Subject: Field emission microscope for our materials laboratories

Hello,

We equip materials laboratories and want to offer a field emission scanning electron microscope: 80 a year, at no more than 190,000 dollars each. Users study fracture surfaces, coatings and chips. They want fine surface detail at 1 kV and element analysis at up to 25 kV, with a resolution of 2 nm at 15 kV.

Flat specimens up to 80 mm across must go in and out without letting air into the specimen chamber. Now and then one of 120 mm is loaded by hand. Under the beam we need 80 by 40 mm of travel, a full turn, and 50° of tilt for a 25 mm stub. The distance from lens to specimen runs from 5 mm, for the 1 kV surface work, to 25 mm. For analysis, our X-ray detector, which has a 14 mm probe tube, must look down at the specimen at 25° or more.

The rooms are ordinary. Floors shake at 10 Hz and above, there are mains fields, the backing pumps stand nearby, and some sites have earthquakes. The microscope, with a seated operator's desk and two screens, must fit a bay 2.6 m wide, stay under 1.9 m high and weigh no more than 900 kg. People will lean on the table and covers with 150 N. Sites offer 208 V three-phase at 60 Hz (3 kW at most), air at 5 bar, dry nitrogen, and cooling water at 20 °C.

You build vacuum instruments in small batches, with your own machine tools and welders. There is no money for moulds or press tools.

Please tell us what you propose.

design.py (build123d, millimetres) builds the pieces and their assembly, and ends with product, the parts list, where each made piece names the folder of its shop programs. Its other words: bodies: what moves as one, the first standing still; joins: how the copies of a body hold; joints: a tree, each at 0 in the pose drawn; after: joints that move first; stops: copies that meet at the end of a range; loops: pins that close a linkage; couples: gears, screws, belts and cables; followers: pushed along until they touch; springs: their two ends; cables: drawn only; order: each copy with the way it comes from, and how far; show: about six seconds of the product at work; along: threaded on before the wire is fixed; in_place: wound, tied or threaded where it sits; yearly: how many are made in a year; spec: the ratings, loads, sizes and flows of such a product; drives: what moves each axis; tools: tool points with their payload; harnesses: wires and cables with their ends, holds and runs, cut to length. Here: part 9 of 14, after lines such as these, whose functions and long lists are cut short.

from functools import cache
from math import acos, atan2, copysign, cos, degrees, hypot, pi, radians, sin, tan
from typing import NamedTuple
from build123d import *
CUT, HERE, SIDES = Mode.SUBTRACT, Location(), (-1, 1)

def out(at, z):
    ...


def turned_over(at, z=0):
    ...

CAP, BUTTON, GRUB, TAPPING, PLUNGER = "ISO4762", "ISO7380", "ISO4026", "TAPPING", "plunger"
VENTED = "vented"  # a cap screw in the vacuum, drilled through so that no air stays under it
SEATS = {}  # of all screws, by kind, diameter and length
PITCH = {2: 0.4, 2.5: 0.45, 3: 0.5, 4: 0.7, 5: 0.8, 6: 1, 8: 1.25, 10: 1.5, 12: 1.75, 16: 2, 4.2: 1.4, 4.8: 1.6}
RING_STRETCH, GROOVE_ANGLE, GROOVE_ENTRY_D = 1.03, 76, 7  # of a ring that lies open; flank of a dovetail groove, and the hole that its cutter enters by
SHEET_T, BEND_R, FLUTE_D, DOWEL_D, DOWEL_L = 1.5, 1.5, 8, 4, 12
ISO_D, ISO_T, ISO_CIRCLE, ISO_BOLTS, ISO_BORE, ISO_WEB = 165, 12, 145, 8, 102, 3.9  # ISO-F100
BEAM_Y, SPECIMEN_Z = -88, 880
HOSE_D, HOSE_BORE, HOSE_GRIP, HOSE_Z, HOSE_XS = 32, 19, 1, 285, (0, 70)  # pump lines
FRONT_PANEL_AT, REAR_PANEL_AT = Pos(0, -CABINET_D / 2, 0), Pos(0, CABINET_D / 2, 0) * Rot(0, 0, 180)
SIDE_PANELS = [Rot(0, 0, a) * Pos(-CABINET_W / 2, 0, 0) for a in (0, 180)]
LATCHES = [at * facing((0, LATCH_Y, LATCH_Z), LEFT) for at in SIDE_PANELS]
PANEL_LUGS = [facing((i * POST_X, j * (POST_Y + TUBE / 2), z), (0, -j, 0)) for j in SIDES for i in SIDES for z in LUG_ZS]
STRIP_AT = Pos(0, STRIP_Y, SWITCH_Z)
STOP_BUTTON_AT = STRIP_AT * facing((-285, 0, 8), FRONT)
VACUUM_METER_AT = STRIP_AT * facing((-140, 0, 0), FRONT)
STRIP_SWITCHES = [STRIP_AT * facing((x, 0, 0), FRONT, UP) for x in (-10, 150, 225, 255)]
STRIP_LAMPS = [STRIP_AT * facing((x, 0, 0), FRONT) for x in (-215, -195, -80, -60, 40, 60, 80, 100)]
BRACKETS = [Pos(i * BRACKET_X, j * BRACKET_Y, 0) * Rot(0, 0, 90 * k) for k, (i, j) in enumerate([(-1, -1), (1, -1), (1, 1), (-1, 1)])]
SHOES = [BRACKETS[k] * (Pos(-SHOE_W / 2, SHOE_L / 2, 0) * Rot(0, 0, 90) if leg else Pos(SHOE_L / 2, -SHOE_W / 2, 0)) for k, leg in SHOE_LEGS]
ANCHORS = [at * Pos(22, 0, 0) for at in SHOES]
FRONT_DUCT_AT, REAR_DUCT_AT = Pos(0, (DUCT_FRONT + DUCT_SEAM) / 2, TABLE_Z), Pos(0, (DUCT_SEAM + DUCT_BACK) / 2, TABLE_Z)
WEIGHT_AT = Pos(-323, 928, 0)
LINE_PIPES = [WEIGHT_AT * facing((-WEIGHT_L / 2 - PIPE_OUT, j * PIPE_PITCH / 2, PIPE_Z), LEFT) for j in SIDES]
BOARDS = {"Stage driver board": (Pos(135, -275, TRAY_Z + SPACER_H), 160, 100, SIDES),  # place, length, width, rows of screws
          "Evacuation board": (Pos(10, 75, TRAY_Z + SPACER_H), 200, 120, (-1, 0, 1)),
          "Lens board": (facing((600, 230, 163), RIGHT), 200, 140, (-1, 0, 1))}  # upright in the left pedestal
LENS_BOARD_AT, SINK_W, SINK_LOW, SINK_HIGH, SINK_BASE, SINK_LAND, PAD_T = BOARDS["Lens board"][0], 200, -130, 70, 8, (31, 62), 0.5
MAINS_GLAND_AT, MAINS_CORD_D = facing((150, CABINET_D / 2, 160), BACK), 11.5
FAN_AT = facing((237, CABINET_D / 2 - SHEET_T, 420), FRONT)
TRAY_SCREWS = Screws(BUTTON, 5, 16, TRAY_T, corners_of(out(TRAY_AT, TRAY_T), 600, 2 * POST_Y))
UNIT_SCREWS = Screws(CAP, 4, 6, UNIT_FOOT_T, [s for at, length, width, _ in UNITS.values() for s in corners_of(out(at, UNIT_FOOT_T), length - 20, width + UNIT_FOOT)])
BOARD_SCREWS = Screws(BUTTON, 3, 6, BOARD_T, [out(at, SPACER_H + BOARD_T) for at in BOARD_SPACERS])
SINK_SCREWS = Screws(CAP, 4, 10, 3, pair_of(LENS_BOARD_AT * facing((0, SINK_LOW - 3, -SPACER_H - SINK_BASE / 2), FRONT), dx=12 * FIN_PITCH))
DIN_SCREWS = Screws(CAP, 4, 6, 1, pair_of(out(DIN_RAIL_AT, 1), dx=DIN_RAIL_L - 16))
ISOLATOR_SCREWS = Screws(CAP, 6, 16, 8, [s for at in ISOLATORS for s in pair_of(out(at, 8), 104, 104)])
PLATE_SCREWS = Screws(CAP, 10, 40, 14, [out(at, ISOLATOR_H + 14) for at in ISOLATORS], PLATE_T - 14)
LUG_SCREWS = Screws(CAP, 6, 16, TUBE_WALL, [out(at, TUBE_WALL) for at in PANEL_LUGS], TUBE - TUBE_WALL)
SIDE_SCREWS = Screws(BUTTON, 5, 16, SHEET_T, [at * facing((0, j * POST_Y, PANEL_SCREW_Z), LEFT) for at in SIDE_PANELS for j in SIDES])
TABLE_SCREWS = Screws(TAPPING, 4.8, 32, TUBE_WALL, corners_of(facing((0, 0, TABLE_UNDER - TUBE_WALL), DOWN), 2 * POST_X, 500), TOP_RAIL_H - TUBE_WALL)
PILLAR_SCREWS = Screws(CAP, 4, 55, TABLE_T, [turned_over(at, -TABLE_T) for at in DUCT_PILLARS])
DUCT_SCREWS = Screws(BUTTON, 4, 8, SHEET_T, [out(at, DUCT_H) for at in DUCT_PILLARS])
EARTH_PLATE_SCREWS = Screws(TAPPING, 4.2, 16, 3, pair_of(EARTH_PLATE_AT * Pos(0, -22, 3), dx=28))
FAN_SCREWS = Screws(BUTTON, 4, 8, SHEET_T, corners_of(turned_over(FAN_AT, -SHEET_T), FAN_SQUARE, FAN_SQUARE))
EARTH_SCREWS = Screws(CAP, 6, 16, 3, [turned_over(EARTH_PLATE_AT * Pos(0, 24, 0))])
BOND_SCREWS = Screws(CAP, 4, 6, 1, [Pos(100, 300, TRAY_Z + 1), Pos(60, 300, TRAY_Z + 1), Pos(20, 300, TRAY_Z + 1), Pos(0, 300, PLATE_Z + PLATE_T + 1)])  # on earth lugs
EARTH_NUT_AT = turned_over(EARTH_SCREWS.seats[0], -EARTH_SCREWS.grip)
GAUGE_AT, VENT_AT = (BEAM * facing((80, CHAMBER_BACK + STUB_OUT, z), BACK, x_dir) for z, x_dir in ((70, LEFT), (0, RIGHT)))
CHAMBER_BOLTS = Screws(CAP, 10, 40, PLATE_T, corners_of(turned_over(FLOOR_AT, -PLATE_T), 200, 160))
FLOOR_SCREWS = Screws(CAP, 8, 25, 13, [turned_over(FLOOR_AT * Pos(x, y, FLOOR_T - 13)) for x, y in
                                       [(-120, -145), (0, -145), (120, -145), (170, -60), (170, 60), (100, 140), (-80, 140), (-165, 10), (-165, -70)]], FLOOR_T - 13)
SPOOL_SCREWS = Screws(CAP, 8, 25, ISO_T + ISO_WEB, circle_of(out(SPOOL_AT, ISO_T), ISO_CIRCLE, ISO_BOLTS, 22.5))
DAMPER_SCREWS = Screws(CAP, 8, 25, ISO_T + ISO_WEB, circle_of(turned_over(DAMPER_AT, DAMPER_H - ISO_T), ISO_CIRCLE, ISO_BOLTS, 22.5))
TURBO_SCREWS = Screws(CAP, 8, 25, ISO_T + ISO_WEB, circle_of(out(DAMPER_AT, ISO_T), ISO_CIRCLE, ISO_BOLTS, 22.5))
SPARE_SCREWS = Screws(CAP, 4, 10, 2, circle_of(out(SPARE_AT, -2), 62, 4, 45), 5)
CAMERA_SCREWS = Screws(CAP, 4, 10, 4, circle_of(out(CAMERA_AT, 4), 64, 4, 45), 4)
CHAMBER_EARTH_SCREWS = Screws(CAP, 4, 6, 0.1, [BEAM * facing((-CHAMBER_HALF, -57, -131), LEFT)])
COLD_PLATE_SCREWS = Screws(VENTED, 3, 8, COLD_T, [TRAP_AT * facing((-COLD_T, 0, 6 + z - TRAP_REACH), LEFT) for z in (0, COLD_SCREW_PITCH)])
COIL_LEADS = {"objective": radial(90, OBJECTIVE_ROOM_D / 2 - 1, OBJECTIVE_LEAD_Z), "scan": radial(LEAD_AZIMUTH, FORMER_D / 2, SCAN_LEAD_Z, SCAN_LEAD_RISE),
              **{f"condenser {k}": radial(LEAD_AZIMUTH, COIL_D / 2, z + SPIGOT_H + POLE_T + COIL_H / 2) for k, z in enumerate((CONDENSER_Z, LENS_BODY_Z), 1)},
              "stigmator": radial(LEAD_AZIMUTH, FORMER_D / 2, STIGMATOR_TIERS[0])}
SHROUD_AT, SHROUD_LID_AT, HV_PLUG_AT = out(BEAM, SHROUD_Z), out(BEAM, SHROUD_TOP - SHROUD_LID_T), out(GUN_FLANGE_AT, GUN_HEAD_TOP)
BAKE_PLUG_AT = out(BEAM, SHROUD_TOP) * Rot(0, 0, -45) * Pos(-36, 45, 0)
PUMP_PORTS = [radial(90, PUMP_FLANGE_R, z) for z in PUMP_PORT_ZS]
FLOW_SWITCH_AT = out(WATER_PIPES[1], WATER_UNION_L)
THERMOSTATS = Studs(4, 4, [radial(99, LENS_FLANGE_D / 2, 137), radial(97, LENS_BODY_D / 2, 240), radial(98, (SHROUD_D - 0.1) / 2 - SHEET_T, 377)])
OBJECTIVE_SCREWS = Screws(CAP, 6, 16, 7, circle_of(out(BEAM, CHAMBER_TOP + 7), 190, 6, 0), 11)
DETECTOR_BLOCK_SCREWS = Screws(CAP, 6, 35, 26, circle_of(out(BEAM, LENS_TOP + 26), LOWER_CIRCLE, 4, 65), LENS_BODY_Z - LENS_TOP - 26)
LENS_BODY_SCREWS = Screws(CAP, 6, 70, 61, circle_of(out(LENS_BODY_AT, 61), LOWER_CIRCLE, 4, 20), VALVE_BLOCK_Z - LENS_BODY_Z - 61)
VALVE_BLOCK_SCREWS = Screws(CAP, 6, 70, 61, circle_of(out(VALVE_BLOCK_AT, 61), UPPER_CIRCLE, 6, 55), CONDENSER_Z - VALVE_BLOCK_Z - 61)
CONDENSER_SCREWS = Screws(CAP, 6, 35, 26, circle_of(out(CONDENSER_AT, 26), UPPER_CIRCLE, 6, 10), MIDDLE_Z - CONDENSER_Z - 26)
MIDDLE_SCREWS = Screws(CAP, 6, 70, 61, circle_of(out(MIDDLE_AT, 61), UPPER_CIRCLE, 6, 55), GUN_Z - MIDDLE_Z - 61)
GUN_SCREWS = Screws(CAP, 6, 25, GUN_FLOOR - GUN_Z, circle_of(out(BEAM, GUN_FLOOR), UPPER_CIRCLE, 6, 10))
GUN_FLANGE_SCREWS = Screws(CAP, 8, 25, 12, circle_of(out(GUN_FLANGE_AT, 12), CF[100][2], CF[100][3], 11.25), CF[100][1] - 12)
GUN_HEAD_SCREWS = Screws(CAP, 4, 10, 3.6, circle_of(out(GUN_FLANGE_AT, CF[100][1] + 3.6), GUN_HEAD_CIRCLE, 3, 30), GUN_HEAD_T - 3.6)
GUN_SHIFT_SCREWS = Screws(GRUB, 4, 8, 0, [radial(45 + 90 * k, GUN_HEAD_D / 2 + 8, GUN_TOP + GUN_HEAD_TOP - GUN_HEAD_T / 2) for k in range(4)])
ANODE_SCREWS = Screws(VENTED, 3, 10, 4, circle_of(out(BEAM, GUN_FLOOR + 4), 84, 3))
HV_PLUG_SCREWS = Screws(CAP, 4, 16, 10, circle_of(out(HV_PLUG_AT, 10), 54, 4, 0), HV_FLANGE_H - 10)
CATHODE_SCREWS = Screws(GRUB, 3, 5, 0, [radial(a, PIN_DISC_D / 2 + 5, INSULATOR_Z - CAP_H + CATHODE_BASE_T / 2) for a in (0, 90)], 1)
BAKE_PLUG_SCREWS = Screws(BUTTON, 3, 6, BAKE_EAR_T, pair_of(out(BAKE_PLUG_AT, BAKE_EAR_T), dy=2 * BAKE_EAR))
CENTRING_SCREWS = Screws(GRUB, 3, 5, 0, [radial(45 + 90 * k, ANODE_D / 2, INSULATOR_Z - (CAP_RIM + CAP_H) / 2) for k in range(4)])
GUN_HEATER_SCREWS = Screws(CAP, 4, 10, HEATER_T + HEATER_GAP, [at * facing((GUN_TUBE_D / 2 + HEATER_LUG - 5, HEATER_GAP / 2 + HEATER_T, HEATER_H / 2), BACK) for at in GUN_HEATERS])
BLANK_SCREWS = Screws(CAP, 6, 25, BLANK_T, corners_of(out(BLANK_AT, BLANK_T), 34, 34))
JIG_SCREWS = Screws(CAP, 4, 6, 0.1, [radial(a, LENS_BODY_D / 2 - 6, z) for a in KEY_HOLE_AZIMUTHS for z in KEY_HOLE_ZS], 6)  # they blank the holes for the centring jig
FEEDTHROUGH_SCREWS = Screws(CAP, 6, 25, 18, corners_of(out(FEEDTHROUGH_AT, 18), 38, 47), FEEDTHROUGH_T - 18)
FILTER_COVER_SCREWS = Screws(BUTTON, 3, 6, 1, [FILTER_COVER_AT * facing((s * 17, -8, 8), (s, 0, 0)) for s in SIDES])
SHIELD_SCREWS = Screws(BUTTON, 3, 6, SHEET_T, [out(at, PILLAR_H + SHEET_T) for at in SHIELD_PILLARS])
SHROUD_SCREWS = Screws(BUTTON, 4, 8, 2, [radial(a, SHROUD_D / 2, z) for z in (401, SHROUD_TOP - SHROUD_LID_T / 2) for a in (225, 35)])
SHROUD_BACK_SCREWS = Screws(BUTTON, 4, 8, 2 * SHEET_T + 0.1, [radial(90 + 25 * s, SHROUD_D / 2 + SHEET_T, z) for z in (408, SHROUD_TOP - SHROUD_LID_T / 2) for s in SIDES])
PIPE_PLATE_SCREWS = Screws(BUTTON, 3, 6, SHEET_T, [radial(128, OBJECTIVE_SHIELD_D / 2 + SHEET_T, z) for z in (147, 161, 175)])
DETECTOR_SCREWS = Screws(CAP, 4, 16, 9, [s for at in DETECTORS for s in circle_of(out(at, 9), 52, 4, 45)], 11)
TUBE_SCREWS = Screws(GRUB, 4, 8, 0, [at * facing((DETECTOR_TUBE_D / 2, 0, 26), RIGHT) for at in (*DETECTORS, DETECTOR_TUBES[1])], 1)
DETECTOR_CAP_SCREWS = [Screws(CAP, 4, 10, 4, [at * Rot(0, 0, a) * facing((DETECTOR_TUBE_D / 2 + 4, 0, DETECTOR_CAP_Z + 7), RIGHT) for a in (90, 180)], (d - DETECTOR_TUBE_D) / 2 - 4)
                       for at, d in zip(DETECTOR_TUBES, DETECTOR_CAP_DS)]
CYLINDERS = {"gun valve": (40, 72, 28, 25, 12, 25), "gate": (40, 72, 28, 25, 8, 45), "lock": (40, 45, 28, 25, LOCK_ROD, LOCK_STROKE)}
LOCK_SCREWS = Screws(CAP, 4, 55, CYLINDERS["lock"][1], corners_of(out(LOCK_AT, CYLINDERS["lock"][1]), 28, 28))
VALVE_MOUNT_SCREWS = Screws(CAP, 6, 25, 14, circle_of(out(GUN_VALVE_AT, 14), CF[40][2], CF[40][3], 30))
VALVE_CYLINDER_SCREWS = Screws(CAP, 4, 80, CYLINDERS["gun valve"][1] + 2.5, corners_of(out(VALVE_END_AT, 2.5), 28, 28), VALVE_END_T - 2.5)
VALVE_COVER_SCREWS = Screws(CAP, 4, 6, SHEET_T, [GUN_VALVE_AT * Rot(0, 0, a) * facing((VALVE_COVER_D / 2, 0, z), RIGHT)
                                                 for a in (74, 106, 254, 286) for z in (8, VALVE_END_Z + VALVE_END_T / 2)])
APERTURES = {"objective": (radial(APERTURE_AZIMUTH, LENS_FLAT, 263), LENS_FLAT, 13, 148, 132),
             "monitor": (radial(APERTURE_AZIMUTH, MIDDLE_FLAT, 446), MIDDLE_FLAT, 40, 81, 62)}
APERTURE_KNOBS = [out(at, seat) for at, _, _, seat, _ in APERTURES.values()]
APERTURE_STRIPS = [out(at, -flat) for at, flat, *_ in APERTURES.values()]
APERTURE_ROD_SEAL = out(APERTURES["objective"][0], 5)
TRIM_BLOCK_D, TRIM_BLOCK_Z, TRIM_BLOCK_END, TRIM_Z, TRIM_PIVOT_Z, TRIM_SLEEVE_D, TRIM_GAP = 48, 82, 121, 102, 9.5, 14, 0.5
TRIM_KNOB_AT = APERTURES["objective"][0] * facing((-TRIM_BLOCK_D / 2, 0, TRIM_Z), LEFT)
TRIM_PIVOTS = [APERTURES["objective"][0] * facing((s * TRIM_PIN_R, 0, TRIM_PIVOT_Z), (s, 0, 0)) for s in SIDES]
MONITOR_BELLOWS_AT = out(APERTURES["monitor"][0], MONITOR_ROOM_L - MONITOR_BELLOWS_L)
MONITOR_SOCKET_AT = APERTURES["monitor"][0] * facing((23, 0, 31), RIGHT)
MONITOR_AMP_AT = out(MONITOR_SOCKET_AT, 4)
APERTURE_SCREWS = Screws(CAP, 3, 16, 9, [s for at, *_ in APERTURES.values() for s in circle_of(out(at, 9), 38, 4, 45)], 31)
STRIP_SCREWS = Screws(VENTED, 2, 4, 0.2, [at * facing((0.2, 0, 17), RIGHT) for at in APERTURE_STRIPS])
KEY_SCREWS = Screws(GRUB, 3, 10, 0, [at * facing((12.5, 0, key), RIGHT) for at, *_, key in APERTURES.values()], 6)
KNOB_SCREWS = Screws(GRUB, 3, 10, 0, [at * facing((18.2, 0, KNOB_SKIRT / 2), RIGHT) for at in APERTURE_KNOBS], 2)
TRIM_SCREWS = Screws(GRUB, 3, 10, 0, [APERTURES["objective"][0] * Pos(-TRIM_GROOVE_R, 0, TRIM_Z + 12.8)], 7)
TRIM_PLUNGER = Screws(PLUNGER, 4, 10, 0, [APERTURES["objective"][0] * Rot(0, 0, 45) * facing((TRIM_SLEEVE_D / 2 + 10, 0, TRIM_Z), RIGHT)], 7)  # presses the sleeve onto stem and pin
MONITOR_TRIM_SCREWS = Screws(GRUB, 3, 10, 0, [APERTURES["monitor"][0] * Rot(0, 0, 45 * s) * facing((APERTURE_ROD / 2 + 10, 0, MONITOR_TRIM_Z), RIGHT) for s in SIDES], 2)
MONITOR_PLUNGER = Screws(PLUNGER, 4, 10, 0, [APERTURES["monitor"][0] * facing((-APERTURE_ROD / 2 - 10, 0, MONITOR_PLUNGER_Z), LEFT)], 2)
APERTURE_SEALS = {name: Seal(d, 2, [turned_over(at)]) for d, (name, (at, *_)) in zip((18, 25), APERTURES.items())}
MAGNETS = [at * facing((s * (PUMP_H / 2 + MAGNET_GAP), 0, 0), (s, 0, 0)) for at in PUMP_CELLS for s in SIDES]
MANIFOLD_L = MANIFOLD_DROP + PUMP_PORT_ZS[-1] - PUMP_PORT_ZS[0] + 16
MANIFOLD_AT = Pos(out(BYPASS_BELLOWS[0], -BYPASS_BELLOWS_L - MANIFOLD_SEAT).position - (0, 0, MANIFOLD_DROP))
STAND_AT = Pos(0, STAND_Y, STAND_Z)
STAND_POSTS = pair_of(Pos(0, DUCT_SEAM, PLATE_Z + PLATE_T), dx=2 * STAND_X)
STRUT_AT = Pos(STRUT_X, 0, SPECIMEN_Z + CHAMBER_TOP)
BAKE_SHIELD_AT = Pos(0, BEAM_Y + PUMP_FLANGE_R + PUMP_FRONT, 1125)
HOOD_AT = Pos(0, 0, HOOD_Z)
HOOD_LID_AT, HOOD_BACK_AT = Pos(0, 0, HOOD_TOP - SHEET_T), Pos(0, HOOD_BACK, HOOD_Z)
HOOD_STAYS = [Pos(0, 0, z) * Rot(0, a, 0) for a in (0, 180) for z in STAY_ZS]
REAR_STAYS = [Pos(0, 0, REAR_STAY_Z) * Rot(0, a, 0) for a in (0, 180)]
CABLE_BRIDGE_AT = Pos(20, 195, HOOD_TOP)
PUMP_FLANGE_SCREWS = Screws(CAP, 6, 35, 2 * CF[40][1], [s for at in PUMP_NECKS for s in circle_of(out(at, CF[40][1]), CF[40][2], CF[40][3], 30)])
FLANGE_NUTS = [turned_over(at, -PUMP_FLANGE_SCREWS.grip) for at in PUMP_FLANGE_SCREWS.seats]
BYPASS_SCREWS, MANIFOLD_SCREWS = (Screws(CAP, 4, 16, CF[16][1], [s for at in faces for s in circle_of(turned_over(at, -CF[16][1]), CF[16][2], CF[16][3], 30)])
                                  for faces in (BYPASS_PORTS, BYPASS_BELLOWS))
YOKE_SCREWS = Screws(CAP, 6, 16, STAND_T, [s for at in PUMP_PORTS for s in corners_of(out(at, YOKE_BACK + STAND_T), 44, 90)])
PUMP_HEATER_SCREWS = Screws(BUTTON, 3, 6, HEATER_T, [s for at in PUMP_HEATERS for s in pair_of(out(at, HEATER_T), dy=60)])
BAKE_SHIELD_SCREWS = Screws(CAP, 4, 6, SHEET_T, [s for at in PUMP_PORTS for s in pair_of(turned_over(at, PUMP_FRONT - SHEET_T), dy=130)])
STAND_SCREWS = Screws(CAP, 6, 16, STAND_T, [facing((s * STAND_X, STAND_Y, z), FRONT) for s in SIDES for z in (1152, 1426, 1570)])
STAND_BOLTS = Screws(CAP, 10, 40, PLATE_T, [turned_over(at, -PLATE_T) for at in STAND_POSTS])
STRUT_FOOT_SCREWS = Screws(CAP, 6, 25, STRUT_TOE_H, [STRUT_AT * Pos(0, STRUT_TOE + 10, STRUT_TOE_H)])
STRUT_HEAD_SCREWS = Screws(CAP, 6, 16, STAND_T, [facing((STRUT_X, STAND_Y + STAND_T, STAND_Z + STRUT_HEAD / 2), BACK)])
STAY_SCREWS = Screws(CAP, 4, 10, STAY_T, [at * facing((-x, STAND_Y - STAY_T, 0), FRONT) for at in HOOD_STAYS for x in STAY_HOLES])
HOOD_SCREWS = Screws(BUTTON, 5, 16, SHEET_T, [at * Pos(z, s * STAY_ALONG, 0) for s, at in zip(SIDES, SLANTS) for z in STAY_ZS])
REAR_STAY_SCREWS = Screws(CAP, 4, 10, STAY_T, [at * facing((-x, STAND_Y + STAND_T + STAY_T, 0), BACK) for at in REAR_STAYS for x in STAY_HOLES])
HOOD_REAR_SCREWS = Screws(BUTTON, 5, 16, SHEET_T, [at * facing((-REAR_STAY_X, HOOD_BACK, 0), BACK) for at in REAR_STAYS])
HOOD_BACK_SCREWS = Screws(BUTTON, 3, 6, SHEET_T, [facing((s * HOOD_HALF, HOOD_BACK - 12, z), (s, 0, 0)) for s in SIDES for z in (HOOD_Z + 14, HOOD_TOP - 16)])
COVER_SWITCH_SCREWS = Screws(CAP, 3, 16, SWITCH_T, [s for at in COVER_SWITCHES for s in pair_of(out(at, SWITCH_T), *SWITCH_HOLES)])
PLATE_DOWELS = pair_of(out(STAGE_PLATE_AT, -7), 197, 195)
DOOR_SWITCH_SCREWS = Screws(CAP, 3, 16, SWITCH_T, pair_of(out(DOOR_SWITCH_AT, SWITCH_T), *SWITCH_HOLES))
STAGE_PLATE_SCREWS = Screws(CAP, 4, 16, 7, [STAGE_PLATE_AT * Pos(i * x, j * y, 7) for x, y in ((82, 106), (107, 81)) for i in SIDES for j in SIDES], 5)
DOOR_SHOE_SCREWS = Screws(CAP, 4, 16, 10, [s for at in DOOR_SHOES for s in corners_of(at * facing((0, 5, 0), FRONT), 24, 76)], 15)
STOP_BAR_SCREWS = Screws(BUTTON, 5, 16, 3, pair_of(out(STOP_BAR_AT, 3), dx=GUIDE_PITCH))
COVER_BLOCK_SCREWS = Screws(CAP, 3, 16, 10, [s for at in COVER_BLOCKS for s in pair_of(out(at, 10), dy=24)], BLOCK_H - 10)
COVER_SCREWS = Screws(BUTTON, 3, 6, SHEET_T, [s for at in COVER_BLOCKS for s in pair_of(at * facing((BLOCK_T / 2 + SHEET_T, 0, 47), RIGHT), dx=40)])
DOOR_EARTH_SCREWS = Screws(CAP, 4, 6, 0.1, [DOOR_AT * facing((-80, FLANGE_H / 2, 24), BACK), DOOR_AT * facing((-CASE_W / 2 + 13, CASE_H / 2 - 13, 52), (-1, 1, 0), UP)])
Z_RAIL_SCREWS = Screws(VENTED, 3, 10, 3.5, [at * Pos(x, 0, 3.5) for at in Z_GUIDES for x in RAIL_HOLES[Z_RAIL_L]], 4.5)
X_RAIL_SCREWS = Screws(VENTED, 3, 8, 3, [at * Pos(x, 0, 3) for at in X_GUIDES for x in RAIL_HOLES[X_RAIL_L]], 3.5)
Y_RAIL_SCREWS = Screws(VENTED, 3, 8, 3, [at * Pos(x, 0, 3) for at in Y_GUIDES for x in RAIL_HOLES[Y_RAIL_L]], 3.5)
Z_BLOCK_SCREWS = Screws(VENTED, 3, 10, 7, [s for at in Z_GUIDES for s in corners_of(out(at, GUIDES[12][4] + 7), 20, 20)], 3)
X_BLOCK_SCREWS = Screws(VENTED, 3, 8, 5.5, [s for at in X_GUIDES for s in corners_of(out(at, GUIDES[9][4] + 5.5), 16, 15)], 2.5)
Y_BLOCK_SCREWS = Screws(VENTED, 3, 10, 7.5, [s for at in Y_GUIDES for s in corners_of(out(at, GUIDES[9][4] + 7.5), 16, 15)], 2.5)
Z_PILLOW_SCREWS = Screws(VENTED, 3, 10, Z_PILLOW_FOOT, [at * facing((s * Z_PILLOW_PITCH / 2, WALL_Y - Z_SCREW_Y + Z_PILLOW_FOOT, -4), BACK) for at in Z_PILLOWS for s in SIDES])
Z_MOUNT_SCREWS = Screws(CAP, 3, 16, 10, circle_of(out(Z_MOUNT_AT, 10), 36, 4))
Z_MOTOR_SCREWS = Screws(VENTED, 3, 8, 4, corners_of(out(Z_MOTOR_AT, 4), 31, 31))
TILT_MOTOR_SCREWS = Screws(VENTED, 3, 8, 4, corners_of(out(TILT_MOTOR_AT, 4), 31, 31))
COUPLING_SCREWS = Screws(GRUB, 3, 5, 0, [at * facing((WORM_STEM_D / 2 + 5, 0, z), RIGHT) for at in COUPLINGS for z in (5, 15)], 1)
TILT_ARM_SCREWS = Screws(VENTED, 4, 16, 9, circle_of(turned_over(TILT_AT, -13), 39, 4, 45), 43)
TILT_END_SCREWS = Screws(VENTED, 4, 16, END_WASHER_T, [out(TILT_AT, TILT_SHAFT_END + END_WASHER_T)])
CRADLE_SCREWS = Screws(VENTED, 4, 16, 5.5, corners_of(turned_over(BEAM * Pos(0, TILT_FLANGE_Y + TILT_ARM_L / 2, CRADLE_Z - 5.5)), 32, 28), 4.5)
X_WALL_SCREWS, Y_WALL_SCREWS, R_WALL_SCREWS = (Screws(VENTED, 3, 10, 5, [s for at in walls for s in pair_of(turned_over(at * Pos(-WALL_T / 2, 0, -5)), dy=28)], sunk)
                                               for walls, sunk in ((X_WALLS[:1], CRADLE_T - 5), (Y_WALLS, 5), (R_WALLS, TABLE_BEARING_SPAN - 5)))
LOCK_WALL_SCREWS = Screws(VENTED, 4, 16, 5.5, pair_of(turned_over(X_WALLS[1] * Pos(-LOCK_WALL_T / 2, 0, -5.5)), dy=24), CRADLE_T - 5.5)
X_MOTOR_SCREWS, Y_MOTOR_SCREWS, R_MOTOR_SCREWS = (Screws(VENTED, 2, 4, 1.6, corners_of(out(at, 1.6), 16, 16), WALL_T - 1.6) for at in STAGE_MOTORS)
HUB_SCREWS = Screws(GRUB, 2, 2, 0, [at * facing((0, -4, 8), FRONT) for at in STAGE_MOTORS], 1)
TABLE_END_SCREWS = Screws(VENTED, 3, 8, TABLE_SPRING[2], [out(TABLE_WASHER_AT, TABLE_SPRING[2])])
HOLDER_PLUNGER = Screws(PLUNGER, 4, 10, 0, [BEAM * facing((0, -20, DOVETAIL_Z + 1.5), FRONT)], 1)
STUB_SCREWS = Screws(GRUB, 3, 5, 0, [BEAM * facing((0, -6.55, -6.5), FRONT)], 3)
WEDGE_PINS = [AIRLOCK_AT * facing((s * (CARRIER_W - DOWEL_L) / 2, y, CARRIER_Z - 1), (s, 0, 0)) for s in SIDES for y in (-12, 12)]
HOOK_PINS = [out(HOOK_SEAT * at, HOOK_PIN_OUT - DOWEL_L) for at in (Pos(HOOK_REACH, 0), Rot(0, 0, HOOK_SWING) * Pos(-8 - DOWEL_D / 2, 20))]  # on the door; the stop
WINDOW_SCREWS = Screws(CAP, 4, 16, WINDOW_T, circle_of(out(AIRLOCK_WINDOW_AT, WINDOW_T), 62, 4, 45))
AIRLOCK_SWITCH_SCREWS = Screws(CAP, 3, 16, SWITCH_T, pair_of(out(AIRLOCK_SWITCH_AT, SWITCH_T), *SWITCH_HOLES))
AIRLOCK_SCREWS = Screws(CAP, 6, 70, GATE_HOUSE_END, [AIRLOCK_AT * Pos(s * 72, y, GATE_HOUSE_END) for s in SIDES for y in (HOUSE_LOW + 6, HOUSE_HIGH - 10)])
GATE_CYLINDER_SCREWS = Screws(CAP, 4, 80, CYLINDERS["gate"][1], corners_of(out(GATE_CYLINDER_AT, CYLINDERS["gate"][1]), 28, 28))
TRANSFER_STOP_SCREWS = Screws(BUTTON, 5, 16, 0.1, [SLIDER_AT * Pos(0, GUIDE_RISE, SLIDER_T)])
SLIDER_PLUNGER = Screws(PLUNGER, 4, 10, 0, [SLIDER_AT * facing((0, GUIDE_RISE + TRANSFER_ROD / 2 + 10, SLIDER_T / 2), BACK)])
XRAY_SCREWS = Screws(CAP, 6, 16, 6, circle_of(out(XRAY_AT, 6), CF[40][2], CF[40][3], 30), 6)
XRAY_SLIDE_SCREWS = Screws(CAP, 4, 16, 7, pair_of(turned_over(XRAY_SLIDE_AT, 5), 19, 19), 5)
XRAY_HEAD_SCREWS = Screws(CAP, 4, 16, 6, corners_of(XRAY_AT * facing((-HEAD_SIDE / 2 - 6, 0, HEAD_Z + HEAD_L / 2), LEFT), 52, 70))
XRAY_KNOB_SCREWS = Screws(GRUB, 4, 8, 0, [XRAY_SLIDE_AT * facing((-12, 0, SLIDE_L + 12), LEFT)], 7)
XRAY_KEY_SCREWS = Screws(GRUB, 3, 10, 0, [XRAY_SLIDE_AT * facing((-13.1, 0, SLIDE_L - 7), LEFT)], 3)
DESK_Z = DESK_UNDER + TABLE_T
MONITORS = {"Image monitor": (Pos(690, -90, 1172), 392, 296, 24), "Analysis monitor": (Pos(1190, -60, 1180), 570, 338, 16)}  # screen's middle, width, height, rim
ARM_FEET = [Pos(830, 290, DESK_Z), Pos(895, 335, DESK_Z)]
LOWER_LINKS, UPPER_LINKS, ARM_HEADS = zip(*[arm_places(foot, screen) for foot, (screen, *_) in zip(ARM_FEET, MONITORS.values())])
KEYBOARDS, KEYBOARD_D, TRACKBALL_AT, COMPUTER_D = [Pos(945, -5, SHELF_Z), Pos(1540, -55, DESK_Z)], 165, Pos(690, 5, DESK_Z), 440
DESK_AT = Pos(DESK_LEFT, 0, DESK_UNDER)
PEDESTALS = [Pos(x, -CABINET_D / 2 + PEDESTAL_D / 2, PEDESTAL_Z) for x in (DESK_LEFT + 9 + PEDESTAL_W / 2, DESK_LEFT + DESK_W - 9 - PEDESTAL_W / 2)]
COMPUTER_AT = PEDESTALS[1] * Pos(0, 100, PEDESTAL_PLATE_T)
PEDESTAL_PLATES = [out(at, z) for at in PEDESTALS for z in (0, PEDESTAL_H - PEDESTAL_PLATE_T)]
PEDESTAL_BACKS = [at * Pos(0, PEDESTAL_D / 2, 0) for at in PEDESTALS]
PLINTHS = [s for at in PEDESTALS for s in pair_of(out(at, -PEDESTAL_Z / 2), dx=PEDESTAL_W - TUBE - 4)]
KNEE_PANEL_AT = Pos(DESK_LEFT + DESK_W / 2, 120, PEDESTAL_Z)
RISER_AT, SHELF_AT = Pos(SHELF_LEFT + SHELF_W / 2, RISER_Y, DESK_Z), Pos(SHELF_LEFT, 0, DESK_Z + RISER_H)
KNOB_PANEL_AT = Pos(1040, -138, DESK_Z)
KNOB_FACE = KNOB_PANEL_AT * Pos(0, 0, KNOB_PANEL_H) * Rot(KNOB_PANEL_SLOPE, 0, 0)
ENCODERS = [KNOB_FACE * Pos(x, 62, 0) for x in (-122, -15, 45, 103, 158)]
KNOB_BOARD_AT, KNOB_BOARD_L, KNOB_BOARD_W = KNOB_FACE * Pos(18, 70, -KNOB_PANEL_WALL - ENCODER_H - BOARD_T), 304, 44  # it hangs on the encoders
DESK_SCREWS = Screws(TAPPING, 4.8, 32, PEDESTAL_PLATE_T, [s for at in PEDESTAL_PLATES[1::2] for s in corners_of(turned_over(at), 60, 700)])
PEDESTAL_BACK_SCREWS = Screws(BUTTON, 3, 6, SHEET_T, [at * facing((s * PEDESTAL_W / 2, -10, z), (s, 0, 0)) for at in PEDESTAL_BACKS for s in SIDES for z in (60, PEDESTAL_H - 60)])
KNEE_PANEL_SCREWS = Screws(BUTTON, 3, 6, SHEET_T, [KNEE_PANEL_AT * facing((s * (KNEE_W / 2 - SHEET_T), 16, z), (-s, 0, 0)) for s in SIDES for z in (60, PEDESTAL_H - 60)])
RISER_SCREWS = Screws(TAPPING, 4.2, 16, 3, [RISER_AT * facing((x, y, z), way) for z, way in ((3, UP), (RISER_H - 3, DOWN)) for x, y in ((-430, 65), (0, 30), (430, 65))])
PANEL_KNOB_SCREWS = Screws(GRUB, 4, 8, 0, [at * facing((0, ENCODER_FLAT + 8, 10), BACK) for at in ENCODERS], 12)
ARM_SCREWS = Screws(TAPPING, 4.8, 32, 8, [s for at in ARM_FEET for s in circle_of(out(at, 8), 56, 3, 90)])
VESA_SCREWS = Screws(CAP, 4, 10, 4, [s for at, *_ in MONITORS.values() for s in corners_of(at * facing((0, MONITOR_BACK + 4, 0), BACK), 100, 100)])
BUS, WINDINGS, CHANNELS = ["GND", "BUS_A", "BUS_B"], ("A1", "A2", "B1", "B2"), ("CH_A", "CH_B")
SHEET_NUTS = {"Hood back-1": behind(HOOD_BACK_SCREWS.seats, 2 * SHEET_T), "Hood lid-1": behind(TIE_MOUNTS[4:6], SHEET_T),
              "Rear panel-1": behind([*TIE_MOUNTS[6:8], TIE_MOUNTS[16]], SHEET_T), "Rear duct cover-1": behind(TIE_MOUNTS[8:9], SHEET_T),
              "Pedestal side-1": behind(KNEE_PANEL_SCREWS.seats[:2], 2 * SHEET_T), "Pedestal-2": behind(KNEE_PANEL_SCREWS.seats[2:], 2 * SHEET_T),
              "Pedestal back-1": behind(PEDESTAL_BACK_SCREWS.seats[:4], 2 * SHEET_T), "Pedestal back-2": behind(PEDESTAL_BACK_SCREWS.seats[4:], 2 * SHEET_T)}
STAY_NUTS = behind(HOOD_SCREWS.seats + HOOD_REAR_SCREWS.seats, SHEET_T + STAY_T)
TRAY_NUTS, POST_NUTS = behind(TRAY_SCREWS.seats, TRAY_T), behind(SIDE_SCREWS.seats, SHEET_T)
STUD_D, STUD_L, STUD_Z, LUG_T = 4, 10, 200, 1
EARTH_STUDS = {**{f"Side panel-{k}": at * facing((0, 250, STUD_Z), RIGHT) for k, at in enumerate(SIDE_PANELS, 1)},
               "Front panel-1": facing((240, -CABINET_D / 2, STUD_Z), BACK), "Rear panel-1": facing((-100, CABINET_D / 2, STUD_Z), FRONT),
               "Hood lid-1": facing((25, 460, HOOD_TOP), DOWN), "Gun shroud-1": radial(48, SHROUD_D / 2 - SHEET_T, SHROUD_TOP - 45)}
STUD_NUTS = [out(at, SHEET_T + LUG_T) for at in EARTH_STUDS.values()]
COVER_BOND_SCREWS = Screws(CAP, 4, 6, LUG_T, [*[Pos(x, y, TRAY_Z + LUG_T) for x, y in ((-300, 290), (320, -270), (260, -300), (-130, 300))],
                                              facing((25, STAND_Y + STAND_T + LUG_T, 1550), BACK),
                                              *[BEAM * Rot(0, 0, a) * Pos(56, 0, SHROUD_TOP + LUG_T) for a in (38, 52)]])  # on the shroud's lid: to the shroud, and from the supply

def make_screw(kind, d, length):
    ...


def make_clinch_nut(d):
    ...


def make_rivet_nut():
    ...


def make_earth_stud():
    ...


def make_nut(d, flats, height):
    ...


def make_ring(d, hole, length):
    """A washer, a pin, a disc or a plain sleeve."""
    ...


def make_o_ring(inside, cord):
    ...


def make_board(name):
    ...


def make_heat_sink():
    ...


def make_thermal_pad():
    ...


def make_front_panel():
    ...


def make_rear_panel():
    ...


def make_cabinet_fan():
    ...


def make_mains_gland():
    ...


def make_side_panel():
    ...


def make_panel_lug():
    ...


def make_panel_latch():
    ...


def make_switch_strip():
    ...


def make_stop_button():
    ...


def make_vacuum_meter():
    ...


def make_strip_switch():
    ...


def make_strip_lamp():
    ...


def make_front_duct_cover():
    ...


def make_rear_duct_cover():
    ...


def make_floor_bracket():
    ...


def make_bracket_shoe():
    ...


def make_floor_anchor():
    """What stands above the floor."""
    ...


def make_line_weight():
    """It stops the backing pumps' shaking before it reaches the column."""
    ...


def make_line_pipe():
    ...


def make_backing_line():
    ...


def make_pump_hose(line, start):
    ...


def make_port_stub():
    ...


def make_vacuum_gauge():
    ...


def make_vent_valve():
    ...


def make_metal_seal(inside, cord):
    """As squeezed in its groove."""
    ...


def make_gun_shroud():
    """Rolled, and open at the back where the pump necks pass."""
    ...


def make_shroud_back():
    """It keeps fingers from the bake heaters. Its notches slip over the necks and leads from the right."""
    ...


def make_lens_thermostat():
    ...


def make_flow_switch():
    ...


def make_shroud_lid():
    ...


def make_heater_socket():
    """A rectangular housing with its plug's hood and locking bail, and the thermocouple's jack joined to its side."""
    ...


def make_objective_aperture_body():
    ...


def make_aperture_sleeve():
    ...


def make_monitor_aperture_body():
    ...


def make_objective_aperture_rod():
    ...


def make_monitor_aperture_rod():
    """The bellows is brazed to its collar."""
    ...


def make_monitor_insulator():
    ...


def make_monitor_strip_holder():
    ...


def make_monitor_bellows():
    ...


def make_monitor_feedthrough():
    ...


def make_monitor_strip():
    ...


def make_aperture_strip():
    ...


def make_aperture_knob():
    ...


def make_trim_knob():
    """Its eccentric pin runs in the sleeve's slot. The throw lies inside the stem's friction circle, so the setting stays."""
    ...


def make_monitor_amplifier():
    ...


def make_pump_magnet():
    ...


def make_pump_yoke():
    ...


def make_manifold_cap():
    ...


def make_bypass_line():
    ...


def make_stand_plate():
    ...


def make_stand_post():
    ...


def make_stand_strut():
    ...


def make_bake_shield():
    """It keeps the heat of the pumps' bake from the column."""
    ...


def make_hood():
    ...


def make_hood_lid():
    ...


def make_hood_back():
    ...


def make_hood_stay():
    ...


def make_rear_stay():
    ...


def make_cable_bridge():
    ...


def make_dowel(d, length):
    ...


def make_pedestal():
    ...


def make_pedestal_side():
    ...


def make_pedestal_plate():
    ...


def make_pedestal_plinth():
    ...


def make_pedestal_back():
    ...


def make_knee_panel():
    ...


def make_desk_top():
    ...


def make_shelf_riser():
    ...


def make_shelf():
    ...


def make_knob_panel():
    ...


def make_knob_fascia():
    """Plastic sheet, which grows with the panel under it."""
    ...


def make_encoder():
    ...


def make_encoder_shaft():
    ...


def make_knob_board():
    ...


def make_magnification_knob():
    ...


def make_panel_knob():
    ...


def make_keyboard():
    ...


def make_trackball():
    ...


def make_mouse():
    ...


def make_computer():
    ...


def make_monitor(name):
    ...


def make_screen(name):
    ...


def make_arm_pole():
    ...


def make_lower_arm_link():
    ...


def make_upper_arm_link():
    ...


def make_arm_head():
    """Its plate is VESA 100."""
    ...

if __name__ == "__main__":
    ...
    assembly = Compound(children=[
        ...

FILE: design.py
        out(MANIFOLD_AT, MANIFOLD_L) * make_manifold_cap(),  # Manifold cap-1
        HERE * make_bypass_line(),  # Bypass line-1
        *[at * make_pump_magnet() for at in MAGNETS],  # Pump magnet
        *[at * make_pump_yoke() for at in PUMP_PORTS],  # Pump yoke
        STAND_AT * make_stand_plate(),  # Stand plate-1
        *[at * make_hood_stay() for at in HOOD_STAYS],  # Hood stay
        *[at * make_rear_stay() for at in REAR_STAYS],  # Rear stay
        *[at * make_stand_post() for at in STAND_POSTS],  # Stand post
        STRUT_AT * make_stand_strut(),  # Stand strut-1
        BAKE_SHIELD_AT * make_bake_shield(),  # Bake shield-1
        *[at * make_nut(6, 10, 5.2) for at in [*FLANGE_NUTS, EARTH_NUT_AT]],  # Nut M6
        FRONT_DUCT_AT * make_front_duct_cover(),  # Front duct cover-1

        REAR_DUCT_AT * make_rear_duct_cover(),  # Rear duct cover-1
        turned_over(GAUGE_AT, ISO_WEB) * make_vacuum_gauge(),  # Vacuum gauge-1
        turned_over(VENT_AT, ISO_WEB) * make_vent_valve(),  # Vent valve-1
        # Shroud and apertures
        SHROUD_AT * make_gun_shroud(),  # Gun shroud-1
        SHROUD_AT * make_shroud_back(),  # Shroud back-1
        *[at * make_lens_thermostat() for at in THERMOSTATS.seats],  # Lens thermostat
        FLOW_SWITCH_AT * make_flow_switch(),  # Flow switch-1
        SHROUD_LID_AT * make_shroud_lid(),  # Shroud lid-1
        BAKE_PLUG_AT * make_heater_socket(),  # Heater socket-1
        APERTURE_STRIPS[0] * make_aperture_strip(),  # Aperture strip-1
        APERTURE_STRIPS[1] * make_monitor_strip(),  # Monitor strip-1
        APERTURE_SEALS["objective"].places[0] * make_o_ring(*APERTURE_SEALS["objective"].size),  # Bore seal-3
        APERTURE_SEALS["monitor"].seats[0] * make_metal_seal(*APERTURE_SEALS["monitor"].size),  # Monitor seal-1
        *[at * make_aperture_knob() for at in APERTURE_KNOBS],  # Aperture knob
        APERTURES["objective"][0] * make_objective_aperture_body(),  # Objective aperture body-1
        APERTURES["objective"][0] * make_aperture_sleeve(),  # Aperture sleeve-1
        APERTURE_ROD_SEAL * make_o_ring(TRIM_SLEEVE_D, 2),  # Sleeve seal-2
        *[at * make_dowel(DOWEL_D, DOWEL_L) for at in TRIM_PIVOTS],  # Dowel pin
        *[at * make_dowel(DOWEL_D, DOWEL_L) for at in PLATE_DOWELS],  # Dowel pin
        APERTURES["monitor"][0] * make_monitor_aperture_body(),  # Monitor aperture body-1
        APERTURES["objective"][0] * make_objective_aperture_rod(),  # Objective aperture rod-1
        APERTURES["monitor"][0] * make_monitor_aperture_rod(),  # Monitor aperture rod-1
        APERTURES["monitor"][0] * make_monitor_insulator(),  # Monitor insulator-1
        APERTURES["monitor"][0] * make_monitor_strip_holder(),  # Monitor strip holder-1
        MONITOR_BELLOWS_AT * make_monitor_bellows(),  # Monitor bellows-1
        MONITOR_SOCKET_AT * make_monitor_feedthrough(),  # Monitor feedthrough-1
        TRIM_KNOB_AT * make_trim_knob(),  # Trim knob-1
        MONITOR_AMP_AT * make_monitor_amplifier(),  # Monitor amplifier-1
        # Hood
        HOOD_AT * make_hood(),  # Hood-1
        HOOD_LID_AT * make_hood_lid(),  # Hood lid-1
        CABLE_BRIDGE_AT * make_cable_bridge(),  # Cable bridge-1
        HOOD_BACK_AT * make_hood_back(),  # Hood back-1
        # Cabinet panels, pump lines and floor brackets
        *[at * make_panel_lug() for at in PANEL_LUGS],  # Panel lug
        FRONT_PANEL_AT * make_front_panel(),  # Front panel-1
        STRIP_AT * make_switch_strip(),  # Switch strip-1
        STOP_BUTTON_AT * make_stop_button(),  # Stop button-1
        turned_over(STOP_BUTTON_AT, -SHEET_T) * make_nut(22, 27, 5),  # Stop button nut-1
        VACUUM_METER_AT * make_vacuum_meter(),  # Vacuum meter-1
        *[at * make_strip_switch() for at in STRIP_SWITCHES],  # Strip switch
        *[at * make_strip_lamp() for at in STRIP_LAMPS],  # Strip lamp
        REAR_PANEL_AT * make_rear_panel(),  # Rear panel-1
        FAN_AT * make_cabinet_fan(),  # Cabinet fan-1
        MAINS_GLAND_AT * make_mains_gland(),  # Mains gland-1
        *[at * make_side_panel() for at in SIDE_PANELS],  # Side panel
        *[at * make_panel_latch() for at in LATCHES],  # Panel latch
        *[turned_over(at, -SHEET_T) * make_nut(20, 24, 4) for at in [*LATCHES, MAINS_GLAND_AT]],  # Lock nut M20
        *[at * make_floor_bracket() for at in BRACKETS],  # Floor bracket
        *[at * make_bracket_shoe() for at in SHOES],  # Bracket shoe
        *[at * make_floor_anchor() for at in ANCHORS],  # Floor anchor
        WEIGHT_AT * make_line_weight(),  # Line weight-1
        *[at * make_line_pipe() for at in LINE_PIPES],  # Line pipe
        turned_over(LINE_PIPES[1], ISO_WEB) * make_port_stub(),  # Port stub-8
        turned_over(LINE_PIPES[0], ISO_WEB) * make_backing_line(),  # Backing line-1
        out(LINE_PIPES[1], 16) * make_ring(HOSE_D, HOSE_BORE - HOSE_GRIP, 182),  # Backing hose-1
        HERE * make_pump_hose(0, BEAM_Y + 85),  # Foreline hose-1
        HERE * make_pump_hose(1, 270),  # Roughing hose-1
        # Display desk
        DESK_AT * make_desk_top(),  # Desk top-1
        *[at * make_pedestal() for at in PEDESTALS],  # Pedestal
        *[at * make_pedestal_side() for at in PEDESTALS],  # Pedestal side
        *[at * make_pedestal_plate() for at in PEDESTAL_PLATES],  # Pedestal plate
        *[at * make_pedestal_plinth() for at in PLINTHS],  # Pedestal plinth
        KNEE_PANEL_AT * make_knee_panel(),  # Knee panel-1
        COMPUTER_AT * make_computer(),  # Computer-1
        LENS_BOARD_AT * make_heat_sink(),  # Heat sink-1
        LENS_BOARD_AT * make_thermal_pad(),  # Thermal pad-1
        LENS_BOARD_AT * make_board("Lens board"),  # Lens board-1
        *[at * make_pedestal_back() for at in PEDESTAL_BACKS],  # Pedestal back
        RISER_AT * make_shelf_riser(),  # Shelf riser-1
        SHELF_AT * make_shelf(),  # Shelf-1
        *[at * make_arm_pole() for at in ARM_FEET],  # Arm pole
        *[at * make_lower_arm_link() for at in LOWER_LINKS],  # Lower arm link
        *[at * make_upper_arm_link() for at in UPPER_LINKS],  # Upper arm link
        *[at * make_arm_head() for at in ARM_HEADS],  # Arm head
        MONITORS["Image monitor"][0] * make_monitor("Image monitor"),  # Image monitor-1
        MONITORS["Image monitor"][0] * make_screen("Image monitor"),  # Image screen-1
        MONITORS["Analysis monitor"][0] * make_monitor("Analysis monitor"),  # Analysis monitor-1
        KNOB_PANEL_AT * make_knob_panel(),  # Knob panel-1
        KNOB_FACE * make_knob_fascia(),  # Knob fascia-1
        KNOB_BOARD_AT * make_knob_board(),  # Knob board-1
        *[at * make_encoder() for at in ENCODERS],  # Encoder
        *[at * make_encoder_shaft() for at in ENCODERS],  # Encoder shaft
        *[at * make_nut(9, 12, 2) for at in ENCODERS],  # Encoder nut
        ENCODERS[0] * make_magnification_knob(),  # Magnification knob-1
        *[at * make_panel_knob() for at in ENCODERS[1:]],  # Panel knob
        *[at * make_keyboard() for at in KEYBOARDS],  # Keyboard
        TRACKBALL_AT * make_trackball(),  # Trackball-1
        Pos(1075, -200, DESK_Z) * Rot(0, 0, -50) * make_mouse(),  # Mouse-1

        # Screws
        *[at * make_screw(CAP, 3, 16) for at in SEATS[CAP, 3, 16]],  # Cap screw M3x16
        *[at * make_screw(CAP, 4, 6) for at in SEATS[CAP, 4, 6]],  # Cap screw M4x6
        *[at * make_screw(CAP, 4, 10) for at in SEATS[CAP, 4, 10]],  # Cap screw M4x10
        *[at * make_screw(CAP, 4, 16) for at in SEATS[CAP, 4, 16]],  # Cap screw M4x16
        *[at * make_screw(CAP, 4, 55) for at in SEATS[CAP, 4, 55]],  # Cap screw M4x55
        *[at * make_screw(CAP, 4, 80) for at in SEATS[CAP, 4, 80]],  # Cap screw M4x80
        *[at * make_screw(CAP, 6, 16) for at in SEATS[CAP, 6, 16]],  # Cap screw M6x16
        *[at * make_screw(CAP, 6, 25) for at in SEATS[CAP, 6, 25]],  # Cap screw M6x25
        *[at * make_screw(CAP, 6, 35) for at in SEATS[CAP, 6, 35]],  # Cap screw M6x35
        *[at * make_screw(CAP, 6, 70) for at in SEATS[CAP, 6, 70]],  # Cap screw M6x70
        *[at * make_screw(CAP, 8, 25) for at in SEATS[CAP, 8, 25]],  # Cap screw M8x25
        *[at * make_screw(CAP, 10, 40) for at in SEATS[CAP, 10, 40]],  # Cap screw M10x40
        *[at * make_screw(VENTED, 2, 4) for at in SEATS[VENTED, 2, 4]],  # Vented screw M2x4
        *[at * make_screw(VENTED, 3, 8) for at in SEATS[VENTED, 3, 8]],  # Vented screw M3x8
        *[at * make_screw(VENTED, 3, 10) for at in SEATS[VENTED, 3, 10]],  # Vented screw M3x10
        *[at * make_screw(VENTED, 4, 16) for at in SEATS[VENTED, 4, 16]],  # Vented screw M4x16
        *[at * make_screw(BUTTON, 3, 6) for at in SEATS[BUTTON, 3, 6]],  # Button screw M3x6
        *[at * make_screw(BUTTON, 4, 8) for at in SEATS[BUTTON, 4, 8]],  # Button screw M4x8
        *[at * make_screw(BUTTON, 5, 16) for at in SEATS[BUTTON, 5, 16]],  # Button screw M5x16
        *[at * make_screw(GRUB, 2, 2) for at in SEATS[GRUB, 2, 2]],  # Set screw M2x2
        *[at * make_screw(GRUB, 3, 5) for at in SEATS[GRUB, 3, 5]],  # Set screw M3x5
        *[at * make_screw(GRUB, 3, 10) for at in SEATS[GRUB, 3, 10]],  # Set screw M3x10
        *[at * make_screw(GRUB, 4, 8) for at in SEATS[GRUB, 4, 8]],  # Set screw M4x8
        *[at * make_screw(TAPPING, 4.2, 16) for at in SEATS[TAPPING, 4.2, 16]],  # Tapping screw 4.2x16
        *[at * make_screw(TAPPING, 4.8, 32) for at in SEATS[TAPPING, 4.8, 32]],  # Tapping screw 4.8x32
        *[at * make_screw(PLUNGER, 4, 10) for at in SEATS[PLUNGER, 4, 10]],  # Ball plunger M4x10
        *[at * make_clinch_nut(3) for seats in SHEET_NUTS.values() for at in seats],  # Sheet nut
        *[at * make_clinch_nut(5) for at in STAY_NUTS],  # Stay nut
        *[at * make_rivet_nut() for at in TRAY_NUTS + POST_NUTS],  # Rivet nut
        *[at * make_earth_stud() for at in EARTH_STUDS.values()],  # Earth stud
        *[at * make_nut(STUD_D, 7, 3.2) for at in STUD_NUTS],  # Stud nut
    ])


# ---- The product
STEEL, SHEET, ALLOY, BRONZE = "mild steel S235", "steel DC01", "aluminium 6061-T6", "bronze CuSn12"
STAINLESS, UHV_STEEL, SHAFT_STEEL, MU_METAL = "stainless steel 304L", "stainless steel 316L", "stainless steel 316", "nickel alloy mu-metal"
ROD_STEEL = "stainless steel 17-4PH"  # bought aged, to a yield of 725 MPa or more
IRON = "cold-heading steel C10C"
IVORY, GREY, TOP, WHITE, DARK, BLACK = "#c9c6c0 paint", "#8b888d paint", "#d4d2cf paint", "#e4e4e6 paint", "#3b3c3f paint", "#1f1f1e paint"
BRIGHT, ALUMINIUM, NICKEL, ZINC, CERAMIC = "stainless steel", "aluminium", "nickel", "zinc steel", "white ceramic"
BLACK_PLASTIC, PALE_PLASTIC, SCREEN, RUBBER, RED_RUBBER = "black plastic", "#cfcdc4 plastic", "#2e2f2c plastic", "black rubber", "#8f4038 rubber"
AIR_SIDE_MOTOR, VACUUM_MOTOR = "stepper motor NEMA 17 with encoder, 0.4 N m, 24 V 1.2 A", "vacuum stepper motor NEMA 8 with encoder, 0.02 N m, 24 V 0.4 A"
Z_GUIDE, SLIDE_GUIDE = (f"stainless profile rail size {size}, cut to length, with long block, vacuum grease" for size in (12, 9))
VALVE_CYLINDER, GATE_CYLINDER, LOCK_CYLINDER = (f"compact air cylinder, bore {c[3]}, stroke {c[5]}, with position switches" for c in CYLINDERS.values())
XRAY_HEAD, IMAGE_MONITOR, ANALYSIS_MONITOR = "silicon drift X-ray detector 24 V 20 W", "monitor 19 inch, 25 W", "monitor 24 inch, 30 W"
MONITOR_ARM, PANEL_ENCODER = "monitor arm VESA 100 with three torque hinges, 9 kg", "panel encoder 5 V with detents, bush M9 x 0.75, flatted shaft 6"
ARM_PARTS, PANEL_KNOBS = ("Arm pole", "Lower arm link", "Upper arm link", "Arm head"), ["Magnification knob-1", *[f"Panel knob-{k}" for k in range(1, len(ENCODERS))]]
KNOB_JOINTS = ("magnification knob", "stigmator x knob", "stigmator y knob", "contrast knob", "focus knob")
# The arms turn as far as the monitors clear each other and the column
ARM_RANGES = {"image": {"swing": (-20, 0), "elbow": (-20, 0), "pan": (-20, 5)}, "analysis": {"swing": (-2, 20), "elbow": (-3, 20), "pan": (-5, 15)}}
CATHODE = "cold field emission cathode: tungsten <310> crystal etched to 100 nm, on a hairpin of 0.13, on a ceramic base 24 x 6 with two spring sockets"
Z_BEARING, TILT_BEARING = (f"stainless ball bearing {size}, cleaned for vacuum, PFPE vacuum grease" for size in (626, 6805))
END_BEARING, SMALL_BEARING = (f"non-magnetic stainless ball bearing {size} with silicon nitride balls, PFPE vacuum grease" for size in (684, 686))  # near the lens
STAGE_DRIVER, EVACUATION, LENS_BOARD, MAINS_VOLTS = *BOARDS, 208
CORE_COLOURS = ("white", "brown", "green", "yellow", "grey", "pink", "blue", "red", "black", "violet") * 3  # DIN 47100
LIGHT_NETS = (*CHANNELS, *BUS[1:], "+5V", "HOME", "SENSORS")
POWER_COLOURS, EARTH_COLOUR = ("brown", "black", "grey", "blue"), "green-yellow"
AIR_BAR, AIR_HOSE, WATER_HOSE, SOLDER_MASK = 5, ("yellow PU hose", 4, 0), ("black PU hose", 8, 0), "green plastic"
COIL_COPIES = dict(zip(COIL_LEADS, ("Objective coil-1", "Scan coil-2", "Condenser coil-2", "Condenser coil-1")))
TILT_PIN, *GATE_PINS, DOOR_PIN, HOOK_STOP_PIN = (f"Dowel pin-{k + 1}" for k in range(1 + len(WEDGE_PINS) + len(HOOK_PINS)))
TRIM_PINS, PLATE_PINS = ([f"Dowel pin-{1 + len(WEDGE_PINS) + len(HOOK_PINS) + k}" for k in ks] for ks in ((1, 2), (3, 4)))
MOTOR_OF = {"z": "Stage motor-1", "tilt": "Stage motor-2", "x": "Vacuum motor-1", "y": "Vacuum motor-2", "rotation": "Vacuum motor-3"}
X_BLOCKS, Y_BLOCKS, EARTH_NUT = ["Slide block-1", "Slide block-2"], ["Slide block-3", "Slide block-4"], f"Nut M6-{len(FLANGE_NUTS) + 1}"
STAYS = [f"{name}-{k + 1}" for name, places in (("Hood stay", HOOD_STAYS), ("Rear stay", REAR_STAYS)) for k in range(len(places))]
KF_PAIRS = [("Port stub-1", "Vacuum gauge-1"), ("Port stub-2", "Vent valve-1"), ("Port stub-3", "Cold trap-1"), ("Roughing stub-1", "Roughing line-1"),
            ("Roughing valve-1", "Roughing line-1"), ("Port stub-4", "Backing line-1"), ("Port stub-5", "Port stub-8"),
            ("Port stub-6", "Bypass line-1"), ("Port stub-7", "Bypass line-1")]


def made(material, finish, **more):
    return {"material": material, "finish": finish, **more}


def bought(name, finish, grams, threads=(), **more):
    return {"bought": name, "finish": finish, "grams": grams, **({"threads": threads} if threads else {}), **more}


def standard(kind, d, length):
    if kind == VENTED:
        return bought(f"vented stainless cap screw M{d} x {length}", BRIGHT, round(d ** 2 * (length + 2.5 * d) / 170, 1), male(d, -length, 0))
    return {"bought": f"{kind} {'M' * (kind != TAPPING)}{d}x{length}", "finish": BRIGHT}


def o_ring(seal):
    if not isinstance(seal.bore, tuple):
        return {"bought": f"ORING {seal.size[0]}x{seal.cord}", "material": "rubber FKM"}
    length, width, r = seal.bore
    inside = round((2 * (length + width - 4 * r) / pi + 2 * r) / (RING_STRETCH if seal.stretched else 1))
    return bought(f"O-ring {inside} x {seal.cord} FKM", RUBBER, round(0.0046 * inside * seal.cord ** 2), material="rubber FKM")


def point(at):
    return [round(v, 4) for v in at.position]


def way(at, sense=1):
    return [round(sense * v, 6) + 0.0 for v in at.z_axis.direction]


def male(d, z0, z1, pitch=None):
    return [{"male": True, "d": d, "pitch": pitch or PITCH[d], "from": [0, 0, z1], "to": [0, 0, z0]}]


def female(d, z0, z1, pitch=None):
    return [{**male(d, z0, z1, pitch)[0], "male": False}]
